Operators of goods-to-person warehouses need a low driverless robot that drives under a storage shelf, lifts it and carries it to a picking station. Integrators will order it from a catalogue in fleets, at 1,000 robots a year, so any robot must work on any site without fitting.

The shelves stand close together in a grid and must keep their heading while the robot turns beneath them. The robot finds its way by codes on the floor and on the middle of each shelf's underside. It works indoors, in a fenced area, on dusty concrete with worn joints. Small items and drips fall from the shelves. It must return to a charger by itself. When one stops in an aisle, staff must be able to free its wheels and push it clear. It must suit an assessment to ISO 3691-4 for driverless trucks.

| Need | Target or limit |
|---|---|
| Load, shelf included | 1,000 kg |
| Load's centre | up to 1.3 m above the floor, 100 mm off the middle |
| Shelves | 1,020 to 1,250 mm square, on corner legs |
| Shelf underside | 300 mm above the floor; at least 20 mm free while passing |
| Clear width between legs | 920 mm |
| Legs lifted clear | at least 25 mm, within 5 s |
| Turning on the spot | within a 1,200 mm circle |
| Turning a full shelf half round | within 4 s |
| Speed | 2 m/s empty, 1.5 m/s loaded |
| Stopping distance | at most 2 m from either speed |
| Floor | steps of 3 mm, dips of 5 mm |
| Robot's own mass | at most 250 kg |
| Running time | 8 h |

The designer's answer:

The shelf's underside leaves me 280 mm of height, and the lift, the turntable, the drive and two cameras all want the middle. I settle on 275 mm lowered and a 60 mm stroke, so the plate tops out at 335 mm.

A 1,250 mm shelf is 1,768 mm across its corners. If it turned with the robot it would sweep its neighbours, so I need a turntable that turns back as the robot turns. The body is a circle with two flat sides: 1,090 mm over the contact edges, 830 mm across the rim.

**Grip on a bad floor**

Two driven wheels at mid-length, 720 mm apart, turn the robot about its own centre. Four castors carry the rest. I calculate with 217 kg for the robot, which is what its parts add up to, although I set out to reach 195 kg. Laden, that is 1,217 kg, or 11.9 kN.

With all six wheels on a rigid frame, a drive wheel over a 5 mm dip hangs free. Plain springs fail too. To press each drive wheel down with 2.5 kN they would push 5 kN in all, and the empty robot weighs only 2.1 kN, so it would rise off its castors. The wheel load has to follow the payload.

So the chassis rests on a hinge 260 mm ahead of the axle and on two rear bogies. The hinge belongs to a rocker that carries the drive wheels and the front castors. Each bogie's lever presses the rocker's tail down through a polyurethane spring. By levers, the drive wheels keep about 42% of the weight, 2.5 kN each. The front castors stand on a swinging beam and share alike. The rocker's 2° gives 260 × tan 2° = 9 mm at the wheels.

A laden stop at 0.8 m/s² needs 1,217 × 0.8 / 2 = 490 N a wheel, a friction of 0.2. That is 49 N m on a 100 mm radius. A 750 W servo on a 15:1 hub reducer gives 34 N m rated and 100 N m peak, and 1,150° a second is 2 m/s. The reducer's bearings sit inside the dished wheel and take 7 kN.

In that stop the main section tips about the hinge. With the load 100 mm ahead, its weight holds 9,810 × 0.16 = 1,570 N m against 1,000 × 0.8 × 1.21 = 970 N m.

**Sixty millimetres of lift around an open centre**

One screw in the middle would be the simplest lift, but it would stand where the cameras look up and down. Four screws at the corners leave the centre clear. They need seals against the dust, though, and a chain or belt led round two wheel motors that reach to 135 mm from the centre line.

I choose a crank. It swings a front cross shaft, and two tie rods swing a rear one alike. Four 80 mm lever arms raise four links and the upper frame. Levers, links and rods run dry, in composite bushes or PTFE-lined bearings. The crank's dead centres bound the stroke, so an overrun sends the plate back instead of jamming.

Load, frame and plate weigh 10.4 kN. Sixty millimetres over nearly half a turn peaks at about 30 mm per radian, so the crank needs about 310 N m. A 750 W servo on a 250:1 reducer gives 520 N m. At mid stroke the levers need 10.4 kN × 80 mm = 830 N m, so the 108 mm drive arm sees at least 7.7 kN. With the plate raised the rod stands aslant to the arm, and it is 8.4 kN; the reducer bears 14 kN. The rod also runs 27 mm outside the reducer's flange, which makes a tilting moment of 230 N m against 430. Before release its maker must say whether the 430 N m count from the flange or from the bearing inside. About the bearing, some 62 mm from the rod, the moment is 520 N m, and I would need a stronger reducer. The linkage doesn't hold itself. The motor's brake does, with 3.2 × 250 = 800 N m.

The drive lever sits near the left end of the 36 mm hexagon shaft. Half the torque crosses 445 mm of it, and the right side lags by about 1 mm. I accept that in return for one motor. Two 25 mm guide posts take side forces and the plate's reaction. At 400 N m, that reaction is 400 / 0.508 = 790 N a post.

**Turning the shelf**

A four-point slewing ring carries the plate and leaves a 240 mm bore for the upper camera. A full 1,250 mm shelf has about 1,000 × (1.25² + 1.25²) / 12 = 260 kg m². An 18-tooth pinion on the ring's 120 teeth, behind a 20:1 right-angle reducer and a 400 W servo, gives 147 N m rated and 400 N m peak. Half a turn then takes 2√(π × 260 / 400) = 2.9 s. The pinion sees 60 N m of its reducer's 80.

The plate is 10 mm aluminium, 780 mm across, with rubber pads. In steel it would weigh 23 kg more and use up most of what is left of the mass limit. No cable enters it.

**What a thousand a year asks of the shapes**

The chassis, rocker and upper frame are laser-cut plate and sawn tube in S355, welded in jigs. At this volume a cutting program changes more easily than a casting pattern, and flat plates suit the loads. Welds move, so most of what must align is bored, reamed or faced afterwards, and the hinge eyes and the bogies' levers get 3 mm of room on each side. The hinge's axis passes over the rim so that a reamer reaches it from outside.

The forked levers, five a robot, are ductile iron castings, milled and broached. Pins are hardened 42CrMo4. The wheel's polyurethane tread is moulded onto a knurled, grooved aluminium hub and then turned true to its pilot bore.

Shell and end panels are moulded ABS. Formed sheet would do for the shell's outside, but not for the panels' ribs and funnels. Folded gutters and hoods keep what falls through the gap round the plate off the controls, drives, power board, converter and speaker.

I buy the motors, reducers, ring, castors, bearings, battery, drives, scanner and safety controller.

**Cables, assembly and service**

The 50.4 V battery lies between the rear castors, the controls on a tray at the front. The harness is tied along the tops of both rails. The motor cables to the rocker and the upper frame hang in a free bow, tied at both ends.

The rocker is lowered in and pinned, then come the bogies, motors and wheels. The linkage follows in one piece, then cameras, electrics and battery. The upper frame goes over the posts and is pinned from outside; plate and covers come last. Four screws free the shell. With the shell off, a wheel comes out sideways once a sill in the rim is unscrewed. The inner pads cover the plate's screws, so they are renewed whenever the plate comes off.

**Against the brief**

- Load of 1,000 kg: met by calculation for lift and drive. Tipping forward in the 0.8 m/s² stop, with the load 100 mm ahead, is met; backward when starting and sideways are to be tested.
- Passing under: met, 25 mm free. Between the legs: met, 833 mm over the apron's screw heads.
- Legs clear: 35 mm nominal. I estimate 30 mm at the worst leg after twist and spring travel; to be tested.
- Lift time: met, 171° at 45° a second is 3.8 s, which leaves 1.2 s for starting and stopping.
- Turning circle: met, 1,090 mm; the legs' inner corners stand 460 × √2 = 650 mm from the middle. The plate can turn back at 130° a second; how closely the shelf keeps its heading is to be tested. Half turn of a full shelf: met, 2.9 s before friction.
- Speeds: met, 2 m/s available and limited to 1.5 m/s with the plate raised.
- Stopping: 1.5² / 1.6 = 1.4 m loaded and 2² / 2.8 = 1.4 m empty, about 1.7 m with reaction time. Met by calculation if the floor grips: empty, on the level, that takes a friction of 217 × 1.4 / (0.42 × 2,130) = 0.34.
- Floor: wheel travel met, grip to be tested. The weak case is an empty stop in a dip, which may need a friction of 0.5. If dusty concrete gives less, I have to work out a gentler empty stop that still keeps within 2 m.
- Mass: met at 217 kg, to be weighed.
- Eight hours: to be tested. The battery's 50.4 × 39 = 1,966 Wh allows 246 W on average.
- Pushing clear: a release button frees the wheels, and a 24 V pack supplies it when the battery is flat. Effort to be tested. The release doesn't reach the lift's brake, so a raised shelf stays up.
- Reading the codes and docking at the charger: to be tested.
- Any robot on any site without fitting: not shown. Robots have to be swapped between sites and run on each other's codes, chargers and gate signals.
- Dust, drips and small items: to be tested, with the wear of the unsealed bushes. Drips leave the shell's lip up to 396 mm from the plate's centre. The converter and the speaker start 343 mm from the centre line, so bare they would be hit up to √(396² − 343²) = 198 mm ahead of the axle. A folded hood covers the rear end of each up to 202 mm and sheds backwards onto the base plate.
- ISO 3691-4: missed so far. Stop buttons, contact edges and a scanner feed the safety controller. The gap under the raised plate has no skirt, so I rely on the fence. That fails when staff come inside to free a robot: the sinking plate can crush their fingers. Before release, each robot needs a fail-safe radio stop that the fence's gate triggers, so that the lift's brake holds the plate. The model doesn't have it. I still have to work out how far and to how many robots the gate's transmitter must reach, how soon after the gate opens the plate must be held, how a stopped fleet starts again, and how the receiver is supplied and wired to the safety controller. The rest is to be assessed.

design.py (build123d, millimetres) builds the pieces and their assembly, and ends with product, the parts list, where each made piece names the folder of its shop programs. Its other words: bodies: what moves as one, the first standing still; joins: how the copies of a body hold; joints: a tree, each at 0 in the pose drawn; stops: copies that meet at the end of a range; loops: pins that close a linkage; couples: gears, screws, belts and cables; followers: pushed along until they touch; rolls: how it runs on the floor; order: each copy with the way it comes from, and how far; show: about six seconds of the product at work; along: threaded on before the wire is fixed; carries: the load of its use; yearly: how many are made in a year; spec: the ratings, loads, sizes and flows of such a product; drives: what moves each axis; tools: tool points with their payload; unit: two parts of one bought reducer or screw; harnesses: wires and cables with their ends, holds and runs, cut to length. Part 1 of 4:

FILE: design.py
"""Shelf-lifting warehouse robot, 1000 kg: two driven wheels, a crank lift and a turntable. +x is forward."""
from functools import cache
from math import acos, asin, atan2, cos, degrees, dist, hypot, pi, radians, sin, sqrt, tan

from build123d import *


# ---------------------------------------------------------------- outside
LENGTH, WIDTH, HEIGHT = 1090, 830, 275
CLEARANCE = 25
RIM_R, RIM_TOP, RIM_T, RIM_ARC = 535, 76, 4, 48.5
BODY_R, BODY_DRAFT = 533.5, 3  # bowed ends, at the top of the rim
SIDE_Y, SIDE_DRAFT = 413, 2.5  # flat sides, at the top of the rim
DOME = ((380, 272), (465, 241), (540, 210))  # radius and height of the shoulder
OPENING_R, OPENING_Z, OPENING_LIP = 393, 266, 12
SHELL_T, PANEL_T, SEAM = 4, 3.5, 1
ARCH_Z, ARCH_R = 255, 1000  # lower edge of the facet over each side
APRON_Z, APRON_X, APRON_LEAN, APRON_R = 47, 222, 20, 22  # side apron: bottom, half length at the rim, lean of its edges, corners
DISH_Z, DISH_TOP, DISH_X, DISH_DRAFT, DISH_BEVEL = 80, 240, 192, 1, 22  # shallow field in the apron
SEAM_X, SEAM_R, SEAM_Z, SEAM_DRAFT = 499, 560, 225, 1.5  # seam between shell and end panel
WING_Y, WING_Z, WING_DRAFT = 400, 217, 1  # the end panel wraps round the corner
BROW_X, BROW_Z, BROW_R, BROW_SLOPE = 529, 207, 590, 42  # crescent facet on top of the end panel
CORNER_R = 25
LIGHT_Y, LIGHT_BAR_Y, LIGHT_X = 270, 381, 299  # C-shaped light: tips, inner edge of the bar, end on the side
LIGHT_Z, LIGHT_H, LIGHT_ARM, LIGHT_PROUD, LIGHT_LAP = 149, 128, 17, 2.5, 3.5
SCANNER_RECESS = (164, 220, 68, 100, 50)  # height of its middle, mouth and throat
CHARGE_RECESS = (134, 106, 72, 60, 36)  # its throat is the mouth of the charge socket
RECESS_X = 497
STOP_AT, START_AT, RELEASE_AT, RESET_AT = (356, 149), (319, 160), (319, 134), (295, 139)  # y and z on each end
FIELD_Y, FIELD_H, FIELD_DEPTH = (280, 376), 62, 0.8  # sunk field round the buttons
PANEL_SCREW_AT, APRON_SCREW_AT, COVER_HOLE = (157, 85), (181, 57), 6.5
RIB_Y, RIB_T = (110, 235), 1.8
EDGE_Z, EDGE_H, EDGE_Y = 51, 14, 396  # contact edge on each end
EDGE_GROMMET = 12
PLATE_R, PLATE_BORE_R, PLATE_T, PAD_T, PLATE_ANGLE = 390, 97, 10, 4, -17
OUTER_PAD, INNER_PAD, PAD_GAP = (274, 386, 12), (101, 213, 4), 8  # radii and count
PLATE_Z = HEIGHT - PAD_T - PLATE_T
WHEEL_R, WHEEL_W, TRACK = 100, 50, 720
TREAD_T, TREAD_LIP = 7.5, (85, 3)  # a thin tread whose lip covers the rim of the hub
TREAD_KEY = (30, 4, 2)  # two grooves in the knurled hub lock the tread: spacing, width, depth
TREAD_STOCK = 0.5  # turned off the moulded tread

# ---------------------------------------------------------------- chassis
THIN, MEDIUM, THICK, LINK_T, SHEET = 4, 8, 12, 15, 2  # plate and sheet
FLOOR = CLEARANCE + THIN
RAIL_Y, RAIL_TOP, RAIL_STEP, RAIL_X = 296, 190, 170, (-312, 330)  # inner face, heights, ends
FRONT_JAW, REAR_JAW = (310, 48, 118), (-268, 88, 122)  # notches for the rocker's tube and a bogie's plate: back, bottom, top
MOTOR_WINDOW, SHACKLES = (106, 124, 40), [(284, 140), (-236, 138)]  # openings for a wheel motor, and for hoisting and towing
RAIL_TIES = [(275, RAIL_TOP), (180, RAIL_TOP), (70, RAIL_TOP), (-70, RAIL_TOP), (-165, RAIL_TOP), (-280, RAIL_STEP)]
POWER_TIE, RAIL_SADDLE = -262, (-285, 136)
RIB_X, RIB_TIE, RIB_PEAK = (-236, 48, 304), 55, 130  # rear faces of the three ribs, their tie slots, top of the middle one
FRONT_CASTER, REAR_CASTER = (432, 100), (-392, 208)
CASTER_H, CASTER_R, CASTER_TRAIL, CASTER_WELL = 98, 37.5, 35, 83
CASTER_BOLTS, CASTER_PLATE, CASTER_EYE = (60, 80), (80, 100), 50
DECK_Z = 122  # top of the decks over the bogies
BAY_Y, BAY_X = 122, -460  # walls of the battery bay
LUG_H, LUG_W, EYE_R = 22, 52, 20
LUG_PLAY, THRUST_WASHER = 3, (20.5, 36, 2.5)  # room for welding tolerance on each side of an eye; washers locate one eye of a weldment only
LUG_GAP = LINK_T + 2 * LUG_PLAY
LUG_SPAN = LUG_GAP + 2 * MEDIUM
FORK_GAP = LINK_T + 1
FORK_W = FORK_GAP + 2 * MEDIUM
TAB_W, TAB_H, TAB_HOLE, REST_H = 30, 36, 27.5, 27  # cover tabs and panel rests
NOTCH_X, NOTCH_Y, SILL_X, STRAP_W, STRAP_BOLTS = 82, 305, 92, 18, (-118, -100, 100, 118)  # a wheel's way out, closed by a sill with two hairline seams
HOUSING_X, HOUSING_Y, HOUSING_TOP, HOUSING_CORNER = 105.5, (308, 392), 213, 52  # wheel housings
HOUSING_T, HOUSING_FOOT, HOUSING_NOTCH = 1, 18, (336, 148)

# ---------------------------------------------------------------- suspension
# The chassis hangs on the rocker's hinge and on two rear bogies. The rocker carries the drive wheels, and the front casters on a swinging beam.
# Each bogie's lever presses the tail of a rocker arm down through a spring, so the drive wheels keep about 42% of the weight over bumps and dips.
# With 1000 kg at 1.3 m up, the rear casters stay down in a laden stop until the load's centre is 210 ahead of the plate's.
HINGE, ROCK = (260, 90), 2  # x and z of the chassis hinge, whose axis passes over the rim; degrees each way
ARM_Y = RAIL_Y + MEDIUM + LUG_PLAY  # inner face of a rocker arm and of a bogie's lever
ARM_END, ARM_TOP, ARM_WAIST, ARM_BOSS, ARM_FACING, TAIL_Z = 362, 118, 108, 63, 1, (46, 62)
ROCKER_TUBE, ROCKER_TUBE_AT = (40, 60, 5), (334, 83)  # width, height, wall
BUFFER_X, BUFFER_Y, BUFFER_H, BUFFER_STUD = (105, 335), 316, 8, 6  # rubber stops of the rocker
BEAM_Z, BEAM_SWING, BEAM_STOP_Y, BEAM_EYES, BEAM_EYE_R = 76, 2, 70, 38, 25  # caster beam: its pivot, degrees each way, stops, spacing and size of its eyes
SWING_PIN_D, SWING_HEAD, SWING_BUSH_D, SWING_WASHER = 30, (35, 3), 34, (30.5, 42, 2.5)
SWING_GROOVE = (28.6, 1.6)  # for DIN 471 30 x 1.5
BOGIE, BOGIE_X, BOGIE_TONGUE, BOGIE_EYE_Y = (-290, 66), (-358, -276), (-244, 154, 184), 160  # pivot; seam of plate and lever; tip and edges of the droop stop
BOGIE_WAIST, BOGIE_WAIST_R = (-345, 266), 25  # hollow in the back edge of a bogie's plate, which eases the end of the seam
AXLE_HOLE, AXLE_HEAD_H, CENTRE_HOLE = 20.25, 2.5, 3.5  # a bogie's axle has the play that the welding jig needs
AXLE_FLAT, AXLE_KEEPER = 10.5, 15.3  # the head of a screw stands against a flat on its head, and keeps it from turning
SPRING_X, SPRING_D, SPRING_H, SEAT_PAD = -88, 25, 16, (30, 25)

# ---------------------------------------------------------------- drives
WHEEL_RATIO, LIFT_RATIO, TURN_RATIO = 15, 250, 20
PILOT_D, HUB_BOLT_R, WHEEL_BOLT_R, WHEEL_PILOT, WHEEL_WEB, WHEEL_BORE_R = 100, 57, 31.5, 40, 12, 81
HUB_SPIGOT = 15.5  # longer than the faced arm is thick, so that the motor seats on its reducer alone
BIG_SERVO = (80, 170, 70, 90, 19, 6)  # flange, length, pilot, bolt circle, shaft, screw: the usual 750 W face
SMALL_SERVO = (60, 140, 50, 70, 14, 5)  # the usual 400 W face
SERVO_FLANGE, SERVO_SHAFT, SERVO_CAP = 10, 30, (22, 14)
TIE_REACH, TIE_PLATE_SCREWS, TIE_SLOTS = 45, (14, 0), (19, 39)  # plate on a moving servo to which its leads are tied

# ---------------------------------------------------------------- lift
STROKE = 60
SHAFT_X, SHAFT_Z, HEX_AF, JOURNAL_D = (265, -115), 90, 36, 30
LEVER_Y, DRIVE_Y, HUB_R, FORK_DEPTH, CAST_DRAFT = 250, 195, 32, 28, 1.5
LIFT_ARM, TIE_ARM, DRIVE_ARM, TIE_ANGLE, DRIVE_ANGLE = 80, 85, 108, -98, -67  # angles from the lift arm
SET_ANGLE, FORK_SKEW = 120, 30  # set screw in a lever's hub; slant of the drive lever's slot, which clears the rod through a whole turn of the crank
SHAFT_SLEEVE = (42, 46, 2 * LEVER_Y - FORK_W)  # smooth tube between the rear levers, under the motor cables
BLOCK_Y, BLOCK_T, BLOCK_R, BLOCK_BOLT, BLOCK_LIP, BLOCK_THREAD, BLOCK_DRILL = 272.5, 20, 31, 22, 43, 18, 22
BEARING_PAD_T, SHIM_T, DOWEL_ACCESS = 10, 1, 12
BLOCK_BORE, BALL_D, BALL_W, RACE_W = 47, 40.7, 22, 18  # spherical plain bearing GE 30 to ISO 12240-1
CRANK, CRANK_THROW, CRANK_R, CRANK_T, CRANK_BOLT_R, ROD_L = (138, 105), 39, 52, 18, 36, 118
CRANK_PILOT, CRANK_COLLAR, STUD_SEAT, STUD_COLLAR, STUD_DEPTH = 30, 1, 22, 6, FORK_W - 1
MOUNT_Y, MOUNT_BOLT, MOUNT_TOP, MOUNT_PILOT = 150, 54, 178, 110  # plate that carries the lift reducer; the crank passes its pilot
PIN_D, PIN_PLAY, PIN_HEAD, BUSH_D, GROOVE_D, GROOVE_W = 20, 0.04, 25, 23, 19, 1.3  # groove for DIN 471 20 x 1.2
KEEPER, FLAG_D, FLAG_FLAT = (0, 15), 40, 13  # a screw through its head holds a hinge pin; the flat clears the weld
DOWEL_D, DOWEL_L, DOWEL_TIGHT, DOWEL_OUT, DOWEL_HOLE, CRANK_DOWEL = 10, 24, 9.97, 11, 15, (34, 150)  # ISO 2338 dowels of the blocks and the crank
DOWEL_FLOAT = 0.25  # each way along the radius, in the crank's oblong seat
FRAME_Z, FRAME_X, FRAME_TUBE = 205, (-258, 218), (30, 40, 3)  # underside, ends of the tube frame, its section
FRAME_TOP, FRAME_Y = FRAME_Z + MEDIUM, LEVER_Y - LUG_SPAN / 2
LEAD_SLOT, LEAD_SLOT_AT = (50, 11), (-188, 160)  # for the home switch's lead; too narrow for a finger
SEAT_R, SEAT_T, SEAT_TOP, SPIGOT_H, SEAT_EAR_R = 148, 14, 217, 6, 107  # seat of the slewing ring
COLLAR_D, COLLAR_WALL, COLLAR_H = 240, 8, 30
POST_X, POST_Y, POST_D, POST_TOP, POST_PLAY, GUIDE_L = -256, 254, 25, 227, 0.1, 15  # guide posts end a finger's 25 under the plate; one short bush each lets the frame flex
SLEEVE_D, SLEEVE_BORE, SLEEVE_ROOM, SLEEVE_FLANGE, SLEEVE_BOLT_R, SLEEVE_FLOAT = 38, 28, 34, (60, 12), 25, 0.5
WASHER_D, WASHER_T, CUSHION_BORE, CUSHION_T = 32, 4, 24, 4

# ---------------------------------------------------------------- turntable
MODULE, RING_TEETH, PINION_TEETH, BACKLASH, PINION_ANGLE = 3, 120, 18, 0.15, 207
RING_BORE_R, RING_RACE_R, RING_H, RING_STEP, RING_FACE = 120, 147, 36, 8, 24
INNER_BOLT_R, OUTER_BOLT_R, RING_BOLTS = 133, 161, 12
PINION_Z, PINION_W, PINION_BORE, KEY_W, KEY_L, KEY_TOP = 220, 30, 20, 6, 25, 12.8  # keyway for DIN 6885 6 x 6
TURN_PILOT, TURN_BOLT, TURN_DROP, TURN_INPUT = 60, 64, 120, 57  # right-angle reducer
HOME_R, HOME_ANGLE, HOME_H = 175, 145, 10

# ---------------------------------------------------------------- electrics
BOARD_T, STANDOFF, CLINCH_HOLE = 1.6, 8, 5.4  # hole for a self-clinching nut M4
BRIDGE_Z, BRIDGE_X, BRIDGE_Y, BRIDGE_FOOT = 130, 44, 58, 32  # camera bridge
CAMERA_EARS, RING_POST_R, RING_POST_H, RING_BOARD = [(24, 10), (-24, -10)], 36, 40, (42, 12)
WELL_R, WELL_TOP, WELL_T, WELL_FLOOR_R = 94, 262, 2, (29, 43)
WINDOW_T, SHROUD, BAFFLE = 2, (85, 90, 56), (20, 28, STANDOFF)  # camera windows; bore, outside and length of the floor camera's tube and of a lens's ring
GUTTER_T, GUTTER_LIP, GUTTER_POST_L = 1.5, 11, 90
FRONT_GUTTER, REAR_GUTTER = ((322, 405), 232), ((-405, -298), 260)  # their lips and half their length
FRONT_GUTTER_POSTS, REAR_GUTTER_POSTS = [(352, 224), (392, 224)], [(-385, 251), (-345, 251)]
HOOD_X, HOOD_Y, HOOD_Z, HOOD_SLOPE, HOOD_SCREWS = (-228, -108), 368, (159, 173), 3, [(-195, 164.5), (-130, 164.5)]  # over the power board
UNIT_HOOD_X, UNIT_HOOD_Y, UNIT_HOOD_Z, UNIT_HOOD_W = (148, 170, 202), 368, (72, 78), 62  # over the converter and the speaker: foot, leg and front edge; middle; heights of the roof; width
STOP_WEB_Y, STOP_WEB_R, STOP_FACE, STOP_FOOT, STOP_FEET = -24, (478, 486, 498, 524), (18, 22), 2, [(493, -9), (517, -9)]  # stop bracket, along and across the button's axis
TRAY_POST_L, TRAY_X, TRAY_Y = 100, (333, 470), 232
TRAY_Z = FLOOR + TRAY_POST_L + SHEET
TRAY_POSTS = [(x, y) for x in (368, 428) for y in (-224, 224)] + [(428, 0)]
TRAY_TIES = (-220, -105, -50, 45, 120, 220)
MAIN_BOARD, MAIN_BOARD_AT = (84, 140), (396, -146)
POWER_BOARD, POWER_BOARD_AT, POWER_LEADS, POWER_PILLAR = (110, 110), (-163, 105), [(38, 23), (38, -19)], 30  # on the left rail, outside the bogie's lever
LAMP_ANGLE, LAMP_R, LAMP_U, LAMP_H, LAMP_ARM = 40.5, 502, (-84, 48, 86), 118, 18  # light boards: tips, bar and end across them
LAMP_HOLES, LAMP_FOOT, LAMP_FEET = [(-50, 50), (-50, -50), (77, 0)], 22, (34, 74)
PORT_X, PORT_BOLT, PORT_FOOT, PORT_BODY = -468, 45, 34, (71, 47, 24)
BATTERY, BATTERY_X, BATTERY_EARS = (212, 236, 170), -354, (182, 268)
DRIVE_BOX, DRIVE_AT, DRIVE_EARS = (85, 116, 30), (-348, 186), (97, 104)
COMPUTER, COMPUTER_AT, COMPUTER_EARS = (84, 120, 36), (396, 146), (60, 132)
SAFETY, SAFETY_AT, SAFETY_EARS = (64, 76, 32), (388, 0), (0, 88)
CONVERTER, CONVERTER_AT, CONVERTER_EARS = (96, 56, 32), (232, 371), (108, 0)
SPEAKER, SPEAKER_AT, SPEAKER_EARS = (56, 56, 34), (212, -371), (68, 0)
CONTACTOR_AT, CONTACTOR_EARS = [(-280, 366), (-232, 366)], (0, 54)
SADDLE_H, SADDLE_SCREW, SADDLE_X, DRIVE_SOCKETS = 8, 12, -258, (-36, -12, 12, 36)  # cable tie saddles before the drives
SCANNER_AT, SCANNER_EARS = (456, 0), (0, 76)


# ---------------------------------------------------------------- modelling helpers
UP = (Align.CENTER, Align.CENTER, Align.MIN)
SIDES = (1, -1)


def polar(r, angle, centre=(0, 0)):
    return centre[0] + r * cos(radians(angle)), centre[1] + r * sin(radians(angle))


def slope(angle):
    return tan(radians(angle))


ENDS = (Rot(0, 0, 0), Rot(0, 0, 180))
FLIP = Rot(180, 0, 0)


def grid(spacing, centre=(0, 0)):
    """The corners of a bolt pattern; a spacing of 0 gives a pair."""
    return sorted({(centre[0] + i * spacing[0] / 2, centre[1] + j * spacing[1] / 2) for i in SIDES for j in SIDES})


def circle_of(r, count, start=0, centre=(0, 0)):
    return [polar(r, start + 360 * k / count, centre) for k in range(count)]


def heading(a, b):
    return degrees(atan2(b[1] - a[1], b[0] - a[0]))


def upright(at, y, angle=0):
    """A place for a flat piece that stands along the robot: its z points from y to the right side."""
    return Pos(at[0], y, at[1]) * Rot(90, 0, 0) * Rot(0, 0, angle)


def outward(side, at, y):
    """A place at x and z on one side: z points out of the robot, y up."""
    return Pos(at[0], side * y, at[1]) * Rot(0, 0, 90 + 90 * side) * Rot(90, 0, 0)


def outline(points, radius=0):
    """A polygon with round corners, as a sketch."""
    area = sum(a[0] * b[1] - a[1] * b[0] for a, b in zip(points, points[1:] + points[:1]))
    with BuildSketch() as s:
        Polygon(*(points if area > 0 else points[::-1]), align=None)
        if radius:
            fillet(s.vertices(), radius)
    return s.sketch


def both_sides(points):
    """Half an outline and its image in the x axis."""
    return points + [(x, -y) for x, y in reversed(points)]


def holes(points, d, top=150, depth=300):
    """Holes along z in the part that is being built, through unless top and depth are given."""
    with Locations(*[(x, y, top - depth / 2) for x, y in points]):
        Cylinder(d / 2, depth, mode=Mode.SUBTRACT)


def turned(profile, mode=Mode.ADD):
    """Revolves radii and heights about z, in the part that is being built."""
    revolve(Plane.XZ * outline(profile), axis=Axis.Z, mode=mode)


def disc(d, low, high, at=(0, 0), mode=Mode.ADD):
    with Locations((*at, low)):
        Cylinder(d / 2, high - low, align=UP, mode=mode)


def block(size, low, high, at=(0, 0), radius=0, mode=Mode.ADD):
    x, y = size[0] / 2, size[1] / 2
    extrude(Pos(*at, low) * outline([(-x, -y), (x, -y), (x, y), (-x, y)], radius), amount=high - low, mode=mode)


def box_tube(section, length):
    """A hollow section along z and about the origin, in the part that is being built."""
    width, high, wall = section
    block((width, high), -length / 2, length / 2, radius=1.5 * wall)
    block((width - 2 * wall, high - 2 * wall), -length / 2, length / 2, radius=0.5 * wall, mode=Mode.SUBTRACT)


def gear_outline(teeth):
    """Involute teeth of 20 degrees, one of them on the x axis."""
    pitch = MODULE * teeth / 2
    base, tip, root = pitch * cos(radians(20)), pitch + MODULE, pitch - 1.25 * MODULE

    def half(r):
        roll = acos(min(base / r, 1))
        return degrees((pi * MODULE / 2 - BACKLASH) / 2 / pitch + slope(20) - radians(20) - tan(roll) + roll)

    start = max(base, root)
    flank = [start + (tip - start) * f for f in (0, 0.1, 0.35, 0.7, 1)]
    edges = []
    for k in range(teeth):
        a = 360 * k / teeth
        for s in SIDES:
            edges.append(Edge.make_spline([Vector(polar(r, a + s * half(r))) for r in flank]))
            if root < base:
                edges.append(Edge.make_line(polar(root, a + s * half(root)), polar(base, a + s * half(root))))
        edges.append(Edge.make_three_point_arc(*[polar(tip, a + f * half(tip)) for f in (-1, 0, 1)]))
        edges.append(Edge.make_three_point_arc(*[polar(root, a + b) for b in (half(root), 180 / teeth, 360 / teeth - half(root))]))
    return Face(Wire(edges))


# ---------------------------------------------------------------- the lift linkage, lowered
SWING = 2 * degrees(asin(STROKE / 2 / LIFT_ARM))
LEVER_ANGLE = 180 + SWING / 2
SHAFTS = [(x, SHAFT_Z) for x in SHAFT_X]
LIFT_PINS = [polar(LIFT_ARM, LEVER_ANGLE, s) for s in SHAFTS]
TIE_PINS = [polar(TIE_ARM, LEVER_ANGLE + TIE_ANGLE, s) for s in SHAFTS]
FRAME_PINS = [(x, FRAME_TOP + LUG_H) for x, _ in LIFT_PINS]
LINK_L = FRAME_PINS[0][1] - LIFT_PINS[0][1]
TIE_L = SHAFT_X[0] - SHAFT_X[1]
DRIVE_PIN = polar(DRIVE_ARM, LEVER_ANGLE + DRIVE_ANGLE, SHAFTS[0])


def crank_angle(drive_pin):
    span = dist(CRANK, drive_pin)
    return heading(CRANK, drive_pin) + degrees(acos((span ** 2 + CRANK_THROW ** 2 - ROD_L ** 2) / (2 * span * CRANK_THROW)))


CRANK_DOWN = crank_angle(DRIVE_PIN)
CRANK_SWING = CRANK_DOWN - crank_angle(polar(DRIVE_ARM, LEVER_ANGLE + DRIVE_ANGLE - SWING, SHAFTS[0]))
CRANK_PIN = polar(CRANK_THROW, CRANK_DOWN, CRANK)
CRANK_Y = DRIVE_Y - FORK_GAP / 2 - CRANK_COLLAR - CRANK_T
TIE_Y = LEVER_Y + FORK_W / 2 + STUD_COLLAR + FORK_GAP / 2
PINION_AT = polar(MODULE * (RING_TEETH + PINION_TEETH) / 2, PINION_ANGLE)
AXLE = (0, WHEEL_R)
CASTER_AT = [(x, s * y) for x, y in (FRONT_CASTER, REAR_CASTER) for s in SIDES]
HUB_Y = ARM_Y + LINK_T - ARM_FACING
WEB_Y = TRACK / 2 + WHEEL_W / 2 - WHEEL_WEB
TUBE_BACK, TUBE_FRONT = (ROCKER_TUBE_AT[0] - s * ROCKER_TUBE[0] / 2 for s in SIDES)
BEAM_BACK = TUBE_FRONT + SWING_WASHER[2]
BEAM_STOP_Z = CASTER_H - (BEAM_STOP_Y + SEAT_PAD[0] / 2) * slope(BEAM_SWING)
SPRINGS = [(SPRING_X, s * (ARM_Y + SEAT_PAD[1] / 2)) for s in SIDES]
SPRING_Z = TAIL_Z[1] + MEDIUM
WALL_TOP, SHELF_Z = DECK_Z - MEDIUM, DECK_Z + THIN
TONGUE_TIP = (BOGIE_TONGUE[0], CASTER_H + THICK)
BOGIE_DROOP = degrees(asin((WALL_TOP - BOGIE[1]) / dist(BOGIE, TONGUE_TIP))) - heading(BOGIE, TONGUE_TIP)
BLOCK_Z = FLOOR + BEARING_PAD_T + SHIM_T
STOP_R = BODY_R - (STOP_AT[1] - RIM_TOP) * slope(BODY_DRAFT)
STOP_ANGLE = degrees(asin(STOP_AT[0] / STOP_R))

# ---------------------------------------------------------------- hole patterns
LIMITS = [TIE_PINS[0], polar(TIE_ARM, LEVER_ANGLE + TIE_ANGLE - SWING, SHAFTS[0])]  # the switches see the end of a tie rod's stud
POSTS = [(POST_X, s * POST_Y) for s in SIDES]
BUFFERS = [at for x in BUFFER_X for at in grid((0, 2 * BUFFER_Y), (x, 0))]
BRIDGE_FEET = grid((60, 2 * (BRIDGE_Y + BRIDGE_FOOT - 10)))
PORT_FEET = grid((0, 2 * PORT_BOLT), (PORT_X - PORT_FOOT + 10, 0))
STRAPS = [(0, s * (WIDTH / 2 - RIM_T - STRAP_W / 2)) for s in SIDES]
STRAP_FEET = [(x, y) for _, y in STRAPS for x in STRAP_BOLTS]
LAMP_SIDES = [(end, s) for end in (0, 180) for s in SIDES]
LAMP_BOLTS = [polar(s * u, end + s * LAMP_ANGLE + 90, polar(LAMP_R - 13, end + s * LAMP_ANGLE)) for end, s in LAMP_SIDES for u in LAMP_FEET]
STOP_BOLTS = [polar(v, end + STOP_ANGLE + 90, polar(r, end + STOP_ANGLE)) for end in (0, 180) for r, v in STOP_FEET]
FLOOR_UNITS = [*grid(CONVERTER_EARS, CONVERTER_AT), *grid(SPEAKER_EARS, SPEAKER_AT), *[h for at in CONTACTOR_AT for h in grid(CONTACTOR_EARS, at)]]
HOUSING_BOLTS = grid((2 * HOUSING_X + HOUSING_FOOT + 2, 36), (0, TRACK / 2 + 2))
HOUSING_FEET = [(x, s * y) for s in SIDES for x, y in HOUSING_BOLTS]
UNIT_HOOD_BOLTS = grid((0, 40), (UNIT_HOOD_X[0] + 10, 0))
UNIT_HOOD_FEET = [(x, s * UNIT_HOOD_Y + y) for s in SIDES for x, y in UNIT_HOOD_BOLTS]
FLOOR_SADDLES, FRAME_SADDLE, BRIDGE_SADDLE = [(492, 0, 0), (-500, -72, -90)], (-243, 164, 0), (0, -48, 0)  # x, y and heading
SHELF_SADDLES = [(SADDLE_X, DRIVE_AT[1] + y, 0) for y in DRIVE_SOCKETS]


def saddle_holes(saddles):
    return [polar(SADDLE_SCREW, angle, (x, y)) for x, y, angle in saddles]


FLOOR_M4 = BRIDGE_FEET + PORT_FEET + STRAP_FEET + LAMP_BOLTS + STOP_BOLTS + HOUSING_FEET + UNIT_HOOD_FEET + FLOOR_UNITS + saddle_holes(FLOOR_SADDLES)
BOGIE_M8, SHELF_M4 = grid(CASTER_BOLTS, REAR_CASTER), grid(DRIVE_EARS, DRIVE_AT) + saddle_holes(SHELF_SADDLES) + REAR_GUTTER_POSTS
DECK_CORNER, DECK_M4 = (-280, 146), [(-411, 134), *grid((0, 48), (-272, DRIVE_AT[1]))]
DECK_TIPS = [(x, y) for x, y in SHELF_M4 if x > DECK_CORNER[0] or y < DECK_CORNER[1]]
DECK_M6 = [h for h in grid(BATTERY_EARS, (BATTERY_X, 0)) if h[1] > 0]
BEAM_M8 = [h for at in CASTER_AT[:2] for h in grid(CASTER_BOLTS, at)]
HUB_BOLTS, WHEEL_BOLTS = circle_of(HUB_BOLT_R, 6), circle_of(WHEEL_BOLT_R, 6)
ARM_M6 = circle_of(HUB_BOLT_R, 6, 0, AXLE)
MOUNT_M10 = grid((2 * MOUNT_BOLT, 2 * MOUNT_BOLT), CRANK)
MOUNT_TIE = (CRANK[0] + 76, MOUNT_TOP - 14)
BLOCK_BOLTS = grid((2 * BLOCK_BOLT, 0))
BLOCK_AT = [(x, s * (BLOCK_Y + BLOCK_T / 2)) for x in SHAFT_X for s in SIDES]
FLOOR_BLOCKS = [(x + dx, y) for x, y in BLOCK_AT for dx, _ in BLOCK_BOLTS]
CRANK_BOLTS = circle_of(CRANK_BOLT_R, 6)[1:]
SLEEVE_BOLTS = circle_of(SLEEVE_BOLT_R, 3)
FRAME_SLEEVES = [h for s, at in zip(SIDES, POSTS) for h in circle_of(SLEEVE_BOLT_R, 3, 90 * s, at)]
FRAME_M4, FRAME_FIXTURE = saddle_holes([FRAME_SADDLE]), grid((200, 370))
FRAME_M8, PLATE_BOLTS = circle_of(INNER_BOLT_R, RING_BOLTS), circle_of(OUTER_BOLT_R, RING_BOLTS, 15)
TURN_BOLTS = grid((TURN_BOLT, TURN_BOLT), PINION_AT)
HOME_SCREWS = (18, 30)
HOME_BOLTS = [polar(HOME_R + r, HOME_ANGLE) for r in HOME_SCREWS]
RING_POSTS = circle_of(RING_POST_R, 3)
BRIDGE_M3 = [(s * x, y) for s in SIDES for x, y in CAMERA_EARS + RING_POSTS]
MAIN_HOLES, POWER_HOLES = grid((MAIN_BOARD[0] - 10, MAIN_BOARD[1] - 10)) + grid((MAIN_BOARD[0] - 10, 0)), grid((POWER_BOARD[0] - 10, POWER_BOARD[1] - 10))
TRAY_STANDOFFS = [(MAIN_BOARD_AT[0] + x, MAIN_BOARD_AT[1] + y) for x, y in MAIN_HOLES]
RAIL_M4 = saddle_holes([(*RAIL_SADDLE, 180)]) + HOOD_SCREWS
RAIL_M3 = [(POWER_BOARD_AT[0] + x, POWER_BOARD_AT[1] + y) for x, y in POWER_HOLES]
TRAY_M4 = grid(COMPUTER_EARS, COMPUTER_AT) + grid(SAFETY_EARS, SAFETY_AT) + grid(SCANNER_EARS, SCANNER_AT)
TRAY_NUTS = TRAY_M4 + both_sides(FRONT_GUTTER_POSTS)


# ---------------------------------------------------------------- skin and covers
def end_radius(z, inset=0):
    return BODY_R - inset - (z - RIM_TOP) * slope(BODY_DRAFT)


def side_y(z, inset=0):
    return SIDE_Y - inset - (z - RIM_TOP) * slope(SIDE_DRAFT)


def apron_x(z):
    return APRON_X + (z - RIM_TOP) * slope(APRON_LEAN)


def on_end(y, z, inset=0):
    """A place on the bowed front wall: z points out of the wall, y up it."""
    return Rot(0, 0, degrees(asin(y / end_radius(z)))) * Pos(end_radius(z), 0, z) * Rot(0, -BODY_DRAFT, 0) * Plane.YZ.location * Pos(0, 0, -inset)


def on_side(x, z, inset=0):
    """A place on the right side wall: z points out of the wall, y up it."""
    return Pos(x, -side_y(z), z) * Rot(90 - SIDE_DRAFT, 0, 0) * Pos(0, 0, -inset)


@cache
def dome_circle():
    arc = Edge.make_three_point_arc(*DOME)
    return arc.arc_center.X, arc.arc_center.Y, arc.radius


def dome_z(r, inset=0):
    r0, z0, radius = dome_circle()
    return z0 + sqrt((radius - inset) ** 2 - (r - r0) ** 2)


@cache
def drum(inset):
    """The round body with its domed shoulder, inset from the outside."""
    shoulder = [(r, dome_z(r, inset)) for r, _ in DOME]
    with BuildPart() as p:
        with BuildSketch(Plane.XZ):
            with BuildLine():
                ThreePointArc(*shoulder)
                Polyline(shoulder[2], (shoulder[2][0], 0), (0, 0), (0, shoulder[0][1]), shoulder[0])
            make_face()
            Polygon((0, 0), (end_radius(0, inset), 0), (end_radius(300, inset), 300), (0, 300), align=None, mode=Mode.INTERSECT)
        revolve(axis=Axis.Z)
    return p.part.rotate(Axis.Z, 90)


def eaves(end, side, inset):
    """The bevel over a wing of an end panel, facing inward."""
    return Plane((end * LIGHT_X, side * (side_y(WING_Z) - 1), WING_Z), z_dir=(-end * slope(WING_DRAFT), -side, -1)).offset(inset)


@cache
def shell_body(inset):
    """The drum with its flat sides, their facets and their dished fields."""
    arch_y, arch_r = side_y(ARCH_Z) - inset * sqrt(2), ARCH_R
    with BuildPart() as facets:
        Box(2 * LENGTH, WIDTH + 20, 600)
        for end, side in grid((2, 2)):
            split(bisect_by=eaves(end, side, inset))
        with BuildSketch(Plane.XY.offset(ARCH_Z - ARCH_R)):
            Polygon((0, -arch_y - 40), (arch_r - 40, -arch_y - 40), (arch_r + 160, 160 - arch_y), (arch_r + 160, arch_y - 160), (arch_r - 40, arch_y + 40), (0, arch_y + 40), align=None)
        revolve(axis=Axis((0, 0, ARCH_Z - ARCH_R), (0, 1, 0)))
    field = Plane(Pos(0, -side_y(DISH_TOP), DISH_TOP) * Rot(90 - DISH_DRAFT, 0, 0))
    with BuildPart() as dish:
        for rise in (0, 8):
            grow = inset * slope(DISH_BEVEL / 2) + rise / slope(DISH_BEVEL)
            low, half = DISH_Z - DISH_TOP - grow, DISH_X + grow * slope(45 - APRON_LEAN / 2)
            wide = half + (20 - low) * slope(APRON_LEAN)
            with BuildSketch(field.offset(rise - inset)):
                Polygon((-half, low), (half, low), (wide, 20), (-wide, 20), align=None)
        loft(ruled=True)
    with BuildPart() as p:
        add(drum(inset))
        with BuildSketch(Plane.YZ):
            Polygon((-side_y(-1, inset), -1), (side_y(-1, inset), -1), (side_y(300, inset), 300), (-side_y(300, inset), 300), align=None)
        extrude(amount=LENGTH, both=True, mode=Mode.INTERSECT)
        add(facets.part, mode=Mode.INTERSECT)
        with PolarLocations(0, 2):
            add(dish.part, mode=Mode.SUBTRACT)
    return p.part


@cache
def panel_body(inset):
    """The front end of the drum with its drafted wings, round corners and brow."""
    brow = BROW_R - inset / sin(radians(BROW_SLOPE))
    with BuildPart() as cone:
        with Locations(Pos(BROW_X - BROW_R, 0, -10) * Rot(0, 0, 180)):
            Cone(brow + (BROW_Z + 10) / slope(BROW_SLOPE), brow - 80 / slope(BROW_SLOPE), BROW_Z + 90, align=UP)
    with BuildPart() as p:
        add(drum(inset))
        split(bisect_by=Plane.YZ.offset(150))
        for s in SIDES:
            split(bisect_by=Plane((APRON_X, s * (SIDE_Y - inset), RIM_TOP), z_dir=(-slope(WING_DRAFT), -s, -slope(SIDE_DRAFT))))
        fillet([e for e in p.edges() if e.bounding_box().size.Z > 150 and e.center().X > APRON_X], CORNER_R - inset)
        add(cone.part, mode=Mode.INTERSECT)
        for s in SIDES:
            split(bisect_by=eaves(1, s, inset))
    return p.part


@cache
def panel_zone(gap):
    """The room beyond the seam that belongs to the front panel, grown by gap; the seam has draft for both moulds."""
    with BuildPart() as hood:
        with Locations(Pos(SEAM_X - SEAM_R, 0, SEAM_Z) * Rot(0, 0, 180)):
            Cone(SEAM_R - gap - 250 * slope(SEAM_DRAFT), SEAM_R - gap + 250 * slope(SEAM_DRAFT), 500)
        for s in SIDES:
            split(bisect_by=Plane((LIGHT_X, s * (WING_Y - gap), SEAM_Z), z_dir=(-slope(WING_DRAFT), -s, slope(SEAM_DRAFT))))
    with BuildPart() as p:
        with BuildSketch(Plane.XZ):
            Polygon((apron_x(0) - gap, 0), (700, 0), (700, 320), (apron_x(320) - gap, 320), align=None)
        extrude(amount=500, both=True)
        add(hood.part, mode=Mode.SUBTRACT)
    return p.part


def apron_outline(gap):
    """The side apron of the shell as seen from the side, shrunk by gap."""
    low = APRON_Z + gap
    with BuildSketch() as s:
        Polygon((gap - apron_x(low), low), (apron_x(low) - gap, low), (apron_x(320) - gap, 320), (gap - apron_x(320), 320), align=None)
        fillet(s.vertices().group_by(Axis.Y)[0], APRON_R - gap)
    return s.sketch


APRON_SCREWS = [end * on_side(s * APRON_SCREW_AT[0], APRON_SCREW_AT[1]) for end in ENDS for s in SIDES]


@cache
def make_shell(drilled=True):
    """Moulded hood that lifts off over the plate; its aprons lie in the notches of the rim."""
    low = OPENING_Z - OPENING_LIP
    with BuildPart() as p:
        add(shell_body(0))
        add(shell_body(SHELL_T), mode=Mode.SUBTRACT)
        with BuildSketch(Plane.YZ):
            Polygon((OPENING_R - 2, low), (OPENING_R + 2.6, low), (OPENING_R + 2.8, low + 6), (OPENING_R + 6, low + 8), (OPENING_R - 2, OPENING_Z - 1), align=None)
        revolve(axis=Axis.Z)
        split(bisect_by=Plane.XY.offset(OPENING_Z), keep=Keep.BOTTOM)
        with Locations((0, 0, OPENING_Z)):
            Cone(OPENING_R + 0.5, OPENING_R - 0.5, 40, mode=Mode.SUBTRACT)
        with BuildSketch(Plane.XZ):
            Rectangle(2 * LENGTH, 2 * RIM_TOP)
            add(apron_outline(SEAM), mode=Mode.SUBTRACT)
        extrude(amount=WIDTH, both=True, mode=Mode.SUBTRACT)
        zone = panel_zone(SEAM)
        with PolarLocations(0, 2):
            add(zone, mode=Mode.SUBTRACT)
        if drilled:
            with Locations(*APRON_SCREWS):
                Cylinder(COVER_HOLE / 2, 20, mode=Mode.SUBTRACT)
    return p.part


@cache
def light_prism(shrink, draft):
    """The C of the left front light, drawn along x; with draft > 0 it widens outward."""
    with BuildPart() as p:
        for x in (LIGHT_X - 5, 470):
            less = shrink - (x - 400) * slope(draft)
            outer, inner, tip, bar = LIGHT_H / 2 - less, LIGHT_H / 2 - LIGHT_ARM + less, LIGHT_Y + less, LIGHT_BAR_Y + less
            with BuildSketch(Plane((x, 0, LIGHT_Z), (0, 1, 0), (1, 0, 0))) as s:
                Polygon((tip, -outer), (430, -outer), (430, outer), (tip, outer), (tip, inner), (bar, inner), (bar, -inner), (tip, -inner), align=None)
                fillet(s.vertices().group_by(Axis.X)[1], 6 + less)
                fillet(s.vertices().group_by(Axis.X)[0], 6.5 - less)
        loft(ruled=True)
        with BuildSketch(Plane.XZ) as s:
            with Locations((LIGHT_X + shrink, LIGHT_Z)):
                Polygon((0, shrink + 6 - LIGHT_H / 2), (300, -160), (300, 160), (0, LIGHT_H / 2 - 6 - shrink), align=None)
            fillet(s.vertices().group_by(Axis.X)[0], 16 - shrink)
        extrude(amount=-WIDTH, mode=Mode.INTERSECT)
    return p.part


def funnel(recess, wall):
    """The room of the recess in the middle of an end panel, or with wall the outside of its walls."""
    z, mouth_w, mouth_h, throat_w, throat_h = recess
    with BuildPart() as p:
        for x, w, h in ((RECESS_X, throat_w, throat_h), (RIM_R, mouth_w, mouth_h)):
            with BuildSketch(Plane((x, 0, z), (0, 1, 0), (1, 0, 0))):
                RectangleRounded(w + 2 * wall, h + 2 * wall, 4 + wall)
        loft(ruled=True)
    return p.part


@cache
def panel_ribs():
    """Gussets under the brow, which back the edge of the shell."""
    with BuildPart() as p:
        for y in [s * y for y in RIB_Y for s in SIDES]:
            x = SEAM_X - SEAM_R + sqrt(SEAM_R ** 2 - y ** 2)
            top = dome_z(hypot(x, y), SHELL_T)
            for at, thick, high, low in ((x - 8, RIB_T - 0.8, top - 0.1, top - 10), (x + 40, RIB_T + 0.2, top + 0.5, top - 90)):
                with BuildSketch(Plane((at, y, (high + low) / 2), (0, 1, 0), (1, 0, 0))):
                    Rectangle(thick, high - low)
            loft(ruled=True)
        add(panel_body(PANEL_T / 2), mode=Mode.INTERSECT)
    return p.part


@cache
def button_field():
    """The room of the sunk field round the buttons, drafted along x."""
    inner, outer = FIELD_Y
    with BuildPart() as p:
        for x in (350, 470):
            more = (x - 410) * slope(WING_DRAFT)
            with BuildSketch(Plane((x, (inner + outer) / 2, LIGHT_Z), (0, 1, 0), (1, 0, 0))) as s:
                Rectangle(outer - inner + 2 * more, FIELD_H + 2 * more)
                fillet(s.vertices().group_by(Axis.X)[-1], 24 + more)
                fillet(s.vertices().group_by(Axis.X)[0], 6 + more)
        loft(ruled=True)
        add(panel_body(FIELD_DEPTH), mode=Mode.SUBTRACT)
    return p.part


BUTTONS = {"Stop": (STOP_AT, 22.5), "Start": (START_AT, 19.2), "Release": (RELEASE_AT, 16.2), "Reset": (RESET_AT, 16.2)}
PANEL_HOLES = [*BUTTONS.values(), (PANEL_SCREW_AT, COVER_HOLE), ((-PANEL_SCREW_AT[0], PANEL_SCREW_AT[1]), COVER_HOLE)]


@cache
def end_panel(recess, drilled=True):
    """Moulded end panel, pulled along x; the button and screw holes are drilled."""
    with BuildPart() as p:
        add(panel_body(0))
        add(panel_body(PANEL_T).cut(funnel(recess, PANEL_T), panel_ribs()), mode=Mode.SUBTRACT)
        add(panel_zone(0), mode=Mode.INTERSECT)
        add(panel_ribs())
        split(bisect_by=Plane.XY.offset(RIM_TOP))
        window = light_prism(LIGHT_LAP, 0.6)
        add([window, window.mirror(Plane.XZ), funnel(recess, 0), button_field()], mode=Mode.SUBTRACT)
        for at, d in PANEL_HOLES if drilled else ():
            with Locations(on_end(*at)):
                Cylinder(d / 2, 12, mode=Mode.SUBTRACT)
    return p.part


def make_front_panel():
    return end_panel(SCANNER_RECESS)


def make_rear_panel():
    return end_panel(CHARGE_RECESS)


@cache
def make_left_diffuser():
    """Opal lens, bonded over the window in which its spigot sits."""
    with BuildPart() as spigot:
        add(light_prism(LIGHT_LAP + 0.3, 0.6))
        add(panel_body(-1), mode=Mode.INTERSECT)
        add(panel_body(1), mode=Mode.SUBTRACT)
    with BuildPart() as p:
        add(light_prism(0, -0.6))
        add(panel_body(-LIGHT_PROUD), mode=Mode.INTERSECT)
        add(panel_body(0), mode=Mode.SUBTRACT)
        add(spigot.part)
    return p.part


def make_right_diffuser():
    with BuildPart() as p:
        add(make_left_diffuser())
        mirror(about=Plane.XZ, mode=Mode.REPLACE)
    return p.part


def pad(inner, outer, count):
    """One rubber segment of a ring of pads, about the plate's axis."""
    apex = (PAD_GAP / 2 / sin(pi / count), 0)
    with BuildPart() as p:
        with BuildSketch() as s:
            Circle(outer)
            Circle(inner, mode=Mode.SUBTRACT)
            Polygon(apex, polar(2 * outer, -180 / count, apex), polar(2 * outer, 180 / count, apex), align=None, mode=Mode.INTERSECT)
            fillet([v for v in s.vertices() if abs(v.Y) > 1], 4)
        extrude(amount=PAD_T)
    return p.part


def make_outer_pad():
    return pad(*OUTER_PAD)


def make_inner_pad():
    return pad(*INNER_PAD)


def make_plate():
    """The turntable; the self-adhesive inner pads cover its countersunk screws."""
    with BuildPart() as p:
        with BuildSketch():
            Circle(PLATE_R)
            Circle(PLATE_BORE_R, mode=Mode.SUBTRACT)
        extrude(amount=PLATE_T)
        with Locations(*[(x, y, PLATE_T) for x, y in PLATE_BOLTS]):
            CounterSinkHole(4.5, 9, counter_sink_angle=90)  # for ISO 10642 M8
    return p.part


WINDOW_Z = BRIDGE_Z + RING_POST_H + BOARD_T + STANDOFF
WELL_Z = WINDOW_Z + WINDOW_T
WELL_PROFILE = [(WELL_FLOOR_R[0], 0), (WELL_FLOOR_R[1], 0), (WELL_R, WELL_TOP - WELL_Z), (WELL_R - 2.3, WELL_TOP - WELL_Z), (WELL_FLOOR_R[1] - 1.2, WELL_T), (WELL_FLOOR_R[0] + 0.1, WELL_T)]


def make_camera_well():
    """Black funnel under the hole in the plate."""
    with BuildPart() as p:
        turned(WELL_PROFILE)
        holes(RING_POSTS, 3.4)
    return p.part


def make_camera_window():
    """Covers a lens and its ring light, and is wiped from outside; a foam ring round the lens keeps the flash's reflection out."""
    with BuildPart() as p:
        disc(2 * RING_BOARD[0], 0, WINDOW_T)
        holes(RING_POSTS, 3.4)
    return p.part


def make_floor_shroud():
    """Reaches from the floor camera's hole up round its window and ring light, and keeps the chassis' dust off them."""
    return make_tube(*SHROUD)


# ---------------------------------------------------------------- chassis weldment
def rim_outline(inset):
    """The robot's plan at the rim: two arcs that run out straight into the sides."""
    r, y = RIM_R - inset, WIDTH / 2 - inset
    x0, y0 = polar(r, RIM_ARC)
    x1 = x0 - (y - y0) * slope(RIM_ARC)
    with BuildSketch() as s:
        with BuildLine():
            for k in SIDES:
                ThreePointArc((k * x0, -k * y0), (k * r, 0), (k * x0, k * y0))
                Polyline((k * x0, k * y0), (k * x1, k * y), (-k * x1, k * y), (-k * x0, k * y0))
        make_face()
        fillet([v for v in s.vertices() if abs(v.Y) > y - 0.1], 2 * RIM_T - inset)
    return s.sketch


EDGE_LEAD = Pos(RIM_R, 0, EDGE_Z) * Rot(0, -90, 0)


def make_rim():
    """Half the lower rim: flat bar, bent at the corners and rolled between them."""
    with BuildPart() as p:
        with BuildSketch(Plane.XY.offset(CLEARANCE)):
            add(rim_outline(0))
            add(rim_outline(RIM_T), mode=Mode.SUBTRACT)
        extrude(amount=RIM_TOP - CLEARANCE)
        split(bisect_by=Plane.YZ.offset(SILL_X))
        extrude(Plane.XZ * apron_outline(0), amount=WIDTH, both=True, mode=Mode.SUBTRACT)
        with Locations(EDGE_LEAD):
            Cylinder(5, 20, mode=Mode.SUBTRACT)  # for the contact edge's lead
    return p.part

def make_sill():
    """Closes the rim beside a wheel, and comes out with its strap when the wheel is changed."""
    with BuildPart() as p:
        block((2 * SILL_X - SEAM, APRON_Z - CLEARANCE), 0, RIM_T)
    return p.part


def make_sill_strap():
    with BuildPart() as p:
        block((2 * STRAP_BOLTS[-1] + STRAP_W, STRAP_W), 0, THIN, radius=3)
        holes([(x, 0) for x in STRAP_BOLTS], 4.5)
    return p.part


def make_base_plate():
    with BuildPart() as p:
        with BuildSketch():
            add(rim_outline(RIM_T + 0.1))
            with Locations(*grid((0, WIDTH))):
                RectangleRounded(2 * NOTCH_X, WIDTH - 2 * NOTCH_Y, 8, mode=Mode.SUBTRACT)
            with Locations(*CASTER_AT):
                Circle(CASTER_WELL, mode=Mode.SUBTRACT)
            Circle(SHROUD[0] / 2, mode=Mode.SUBTRACT)
            with Locations(SPEAKER_AT), GridLocations(10, 0, 4, 1):
                SlotOverall(36, 5, rotation=90, mode=Mode.SUBTRACT)
        extrude(amount=THIN)
        for points, d in ((BLOCK_AT, DOWEL_ACCESS), (POSTS + FLOOR_BLOCKS, 9), (TRAY_POSTS, 6.6), (FLOOR_M4, 4)):
            holes(points, d)
    return p.part


def jaw(end, back, low, high):
    return [(end, low), (back, low), (back, high), (end, high)]


def make_rail():
    """Side member: the wheel motor passes its middle window, and the harness is tied along its top."""
    rear, front = RAIL_X
    with BuildPart() as p:
        with BuildSketch() as s:
            add(outline([(rear, FLOOR), (front, FLOOR), *jaw(front, *FRONT_JAW), (front, RAIL_TOP), (-185, RAIL_TOP), (-215, RAIL_STEP), (rear, RAIL_STEP), *jaw(rear, *REAR_JAW)[::-1]]))
            fillet([v for v in s.vertices() if v.Y > FLOOR + 1], 8)
            for at, size in ((AXLE, MOTOR_WINDOW), ((150, 108), (136, 92, 16)), (POWER_BOARD_AT, (80, 84, 16))):
                with Locations(at):
                    RectangleRounded(*size, mode=Mode.SUBTRACT)
        extrude(amount=MEDIUM)
        for points, d in (([HINGE], PIN_D), ([BOGIE], AXLE_HOLE), (SHACKLES, 18), ([(x, z - 12) for x, z in RAIL_TIES + [(POWER_TIE, RAIL_STEP)]], 8), (LIMITS, 12), (RAIL_M4, 4), (RAIL_M3, 3)):
            holes(points, d)
    return p.part


def make_cross_rib():
    with BuildPart() as p:
        with BuildSketch():
            with Locations((0, (FLOOR + CASTER_H) / 2)):
                Rectangle(2 * RAIL_Y, CASTER_H - FLOOR)
                with Locations((-230, 0), (-120, 0), (0, 0), (230, 0)):
                    SlotOverall(90, 36, mode=Mode.SUBTRACT)
        extrude(amount=THIN)
    return p.part


def make_rear_rib():
    """Rises at both ends to the decks; the drives' supply is tied through its slots."""
    half = [(RAIL_Y, FLOOR), (RAIL_Y, WALL_TOP), (BAY_Y - 6, WALL_TOP), (BAY_Y - 22, CASTER_H)]
    with BuildPart() as p:
        with BuildSketch():
            add(outline(half + [(-y, z) for y, z in reversed(half)]))
            with Locations(*grid((2 * RIB_TIE, 0), (0, (FLOOR + CASTER_H) / 2))):
                SlotOverall(50, 28, mode=Mode.SUBTRACT)
            with Locations(*grid((RAIL_Y + BAY_Y, 0), (0, (FLOOR + WALL_TOP) / 2))):
                SlotOverall(100, 40, mode=Mode.SUBTRACT)
        extrude(amount=THIN)
    return p.part


def make_middle_rib():
    """Rises behind the lift mount, and takes the moment of the overhung crank."""
    with BuildPart() as p:
        extrude(outline([(-RAIL_Y, FLOOR), (RAIL_Y, FLOOR), (RAIL_Y, CASTER_H), (MOUNT_Y + 2 * THICK, RIB_PEAK), (MOUNT_Y - THICK, RIB_PEAK), (0, CASTER_H), (-RAIL_Y, CASTER_H)]), amount=MEDIUM)
        for y in (-230, -140, -50):
            block((68, 28), 0, MEDIUM, (y, (FLOOR + CASTER_H) / 2), 12, Mode.SUBTRACT)
    return p.part


def make_bay_wall():
    """Side of the battery bay; it carries the inner edge of a caster deck and the inner end of a bogie's axle."""
    with BuildPart() as p:
        extrude(outline([(BAY_X, FLOOR), (RIB_X[0], FLOOR), (RIB_X[0], WALL_TOP), (BAY_X, WALL_TOP)]), amount=THIN)
        block((110, 49), 0, THIN, (-385, (FLOOR + WALL_TOP) / 2), 12, Mode.SUBTRACT)
        holes([BOGIE], AXLE_HOLE)
        holes([polar(AXLE_KEEPER, -90, BOGIE)], 5)
    return p.part


def make_left_caster_deck():
    """Carries the battery and a drive's shelf, steadies a guide post, and stops a bogie when the robot is hoisted."""
    front, (x, y) = RIB_X[0] + THIN + 4, DECK_CORNER
    with BuildPart() as p:
        with BuildSketch() as s:
            add(outline([(BAY_X, BAY_Y), (front, BAY_Y), (front, RAIL_Y), (REAR_JAW[0], RAIL_Y), (x, RAIL_Y - 12), (x, y), (BAY_X, y)]))
            fillet(s.vertices().sort_by_distance((x, y, 0))[0], 6)
        extrude(amount=MEDIUM)
        for points, d in ((POSTS[:1], POST_D), (DECK_M6, 6), (DECK_TIPS, 5), (DECK_M4, 4)):
            holes(points, d)
    return p.part


def make_right_caster_deck():
    with BuildPart() as p:
        add(make_left_caster_deck())
        mirror(about=Plane.XZ, mode=Mode.REPLACE)
    return p.part


def make_drive_shelf():
    """Carries a servo drive and its cable saddles over a bogie, and comes off to free it."""
    with BuildPart() as p:
        extrude(outline([(-419, 127), (-286, 127), (-286, 144), (-240, 144), (-240, 230), (-286, 230), (-296, 258), (-403, 258)], 3), amount=THIN)
        block((76, 92), 0, THIN, DRIVE_AT, 12, Mode.SUBTRACT)
        holes(DECK_M4, 4.5)
        holes(SHELF_M4, 4)
    return p.part


def make_bearing_pad():
    """Reamed from below in the welded chassis; the dowel takes the side force of its block."""
    with BuildPart() as p:
        block((2 * BLOCK_R + 4, 2 * (RAIL_Y - BLOCK_Y) - BLOCK_T), 0, BEARING_PAD_T, radius=3)
        holes(BLOCK_BOLTS, 9)
        holes([(0, 0)], DOWEL_D)
    return p.part


def make_block_shim():
    """Levels a bearing block on its pad."""
    with BuildPart() as p:
        block((2 * BLOCK_R, BLOCK_T), 0, SHIM_T, radius=2)
        holes(BLOCK_BOLTS, 9)
        holes([(0, 0)], DOWEL_D + 0.5)
    return p.part


def make_buffer_pad():
    """Leads the blow of the rocker into the rail."""
    with BuildPart() as p:
        block((50, 2 * (BUFFER_Y - RAIL_Y - MEDIUM)), 0, MEDIUM, (-10, 0), 3)
        holes([(0, 0)], 6)
    return p.part


HINGE_PAD = (LUG_W + 14, LUG_GAP + MEDIUM + 6)


def make_hinge_pad():
    """Ties the cheek of the chassis hinge to its rail."""
    with BuildPart() as p:
        block(HINGE_PAD, 0, LINK_T, radius=3)
    return p.part


def make_lift_mount():
    """Spans two ribs, carries the lift reducer and dips under the front cross shaft."""
    rear, front = RIB_X[1] + MEDIUM, RIB_X[2]
    with BuildPart() as p:
        with BuildSketch() as s:
            add(outline([(rear, FLOOR), (front, FLOOR), (front, 65), (SHAFT_X[0] - 24, 65), (MOUNT_TIE[0] + 16, MOUNT_TOP), (rear, MOUNT_TOP)]))
            fillet([v for v in s.vertices() if v.Y > FLOOR + 1 and v.X < front - 1], 10)
        extrude(amount=THICK)
        for points, d in (([CRANK], MOUNT_PILOT), (MOUNT_M10, 10), ([MOUNT_TIE], 10)):
            holes(points, d)
    return p.part


def tangent_arm(r0, r1, length):
    """The straight flanks between a circle at the origin and one at length along x."""
    a = degrees(acos((r0 - r1) / length))
    return outline(both_sides([polar(r0, a), polar(r1, a, (length, 0))]))


def lug(height, bore, thickness, r=EYE_R):
    """A lug about its hole, with its foot at height below, in the part that is being built."""
    foot = (LUG_W / 2 + r - EYE_R, -height)
    x, y = polar(r, heading((0, 0), foot) + degrees(acos(r / hypot(*foot))))
    disc(2 * r, 0, thickness)
    extrude(outline([(-foot[0], -height), foot, (x, y), (-x, y)]), amount=thickness)
    block((4 * r, 4 * r), 0, thickness, (0, 2 * r - height), mode=Mode.INTERSECT)
    holes([(0, 0)], bore)


def make_lug():
    """Pivot lug of the upper frame."""
    with BuildPart() as p:
        lug(LUG_H, PIN_D, MEDIUM)
        holes([KEEPER], 5)
    return p.part


def make_hinge_cheek():
    """Outer bearing of the chassis hinge."""
    with BuildPart() as p:
        lug(HINGE[1] - FLOOR - LINK_T, PIN_D, MEDIUM)
        holes([KEEPER], 5)
    return p.part


def make_cover_tab():
    with BuildPart() as p:
        block((TAB_W, TAB_H), 0, MEDIUM, (0, TAB_H / 2 - TAB_HOLE), 3)
        holes([(0, 0)], 5)
    return p.part


def make_panel_rest():
    """Backs a lower corner of an end panel against a kick."""
    with BuildPart() as p:
        block((TAB_W, REST_H), 0, THIN, (0, REST_H / 2 - TAB_HOLE), 3)
    return p.part


# ---------------------------------------------------------------- rocker, bogies and wheels
def make_right_rocker_arm():
    """Drive bracket and side of the hinged front section in one, with a tail for the spring; the small hole vents the tube."""
    rear, front = (FLOOR + MEDIUM + BUFFER_H + abs(x - HINGE[0]) * slope(ROCK) for x in BUFFER_X)
    (low, high), (tip, root) = TAIL_Z, (SPRING_X - s * (SEAT_PAD[0] / 2 + 4) for s in SIDES)
    with BuildPart() as p:
        with BuildSketch():
            add(outline([(0, rear), (TUBE_BACK - 20, rear), (TUBE_BACK, front), (ARM_END, front), (ARM_END, ARM_TOP), (HINGE[0], ARM_TOP),
                         (HINGE[0] - 50, ARM_WAIST), (2 * ARM_BOSS, ARM_WAIST), polar(ARM_BOSS - 1, 60, AXLE)], 6))
            add(outline([(tip, low), (0, low), AXLE, (-ARM_BOSS / 2, WHEEL_R), (root, high), (tip, high)], 3))
            with Locations(AXLE):
                Circle(ARM_BOSS)
        extrude(amount=LINK_T)
        disc(2 * ARM_BOSS + 2, LINK_T - ARM_FACING, LINK_T, AXLE, Mode.SUBTRACT)
        for points, d in (([AXLE], PILOT_D), ([HINGE], BUSH_D), ([ROCKER_TUBE_AT], 20), (ARM_M6, 6)):
            holes(points, d)
    return p.part


def make_left_rocker_arm():
    with BuildPart() as p:
        add(make_right_rocker_arm())
        mirror(about=Plane.YZ, mode=Mode.REPLACE)
    return p.part


SWING_SEAT = BEAM_Z - ROCKER_TUBE_AT[1]


def make_rocker_tube():
    """Joins the arms, holds the caster beam's pin in both walls, and takes the moments of the overhung wheels."""
    with BuildPart() as p:
        box_tube(ROCKER_TUBE, 2 * ARM_Y)
        with Locations((0, SWING_SEAT, 0)):
            Cylinder(SWING_PIN_D / 2, 2 * ROCKER_TUBE[0], rotation=(0, 90, 0), mode=Mode.SUBTRACT)
    return p.part


def make_caster_beam():
    """Swings on the rocker, so that both front casters carry alike; the tray's middle post passes through it."""
    (x, y), (length, width) = FRONT_CASTER, CASTER_PLATE
    with BuildPart() as p:
        extrude(outline(both_sides([(BEAM_BACK, BEAM_STOP_Y + 20), (x - length / 2, y + width / 2), (x + length / 2, y + width / 2)]), 10), amount=THICK)
        for points, d in ((CASTER_AT[:2], CASTER_EYE), (TRAY_POSTS[-1:], 20), (BEAM_M8, 8)):
            holes(points, d)
    return p.part


def make_swing_eye():
    with BuildPart() as p:
        lug(CASTER_H - BEAM_Z, SWING_BUSH_D, LINK_T, BEAM_EYE_R)
    return p.part


SWING_GRIP = ROCKER_TUBE[0] + BEAM_EYES + LINK_T + 2 * SWING_WASHER[2] + 0.5


def make_swing_pin():
    """Pressed through the rocker's tube from behind."""
    (head, high), seat, wide = SWING_HEAD, (SWING_PIN_D + PRESS) / 2, ROCKER_TUBE[0]
    with BuildPart() as p:
        turned([(0, -high), (head / 2, -high), (head / 2, 0), (seat, 0), (seat, wide), *pin_end(SWING_GRIP, wide, SWING_PIN_D, SWING_GROOVE)])
    return p.part


def make_seat_pad():
    """Seat of a spring on a rocker arm or a bogie's lever, and stop of the caster beam."""
    with BuildPart() as p:
        block(SEAT_PAD, 0, MEDIUM, radius=2)
        holes([(0, 0)], 6)
    return p.part
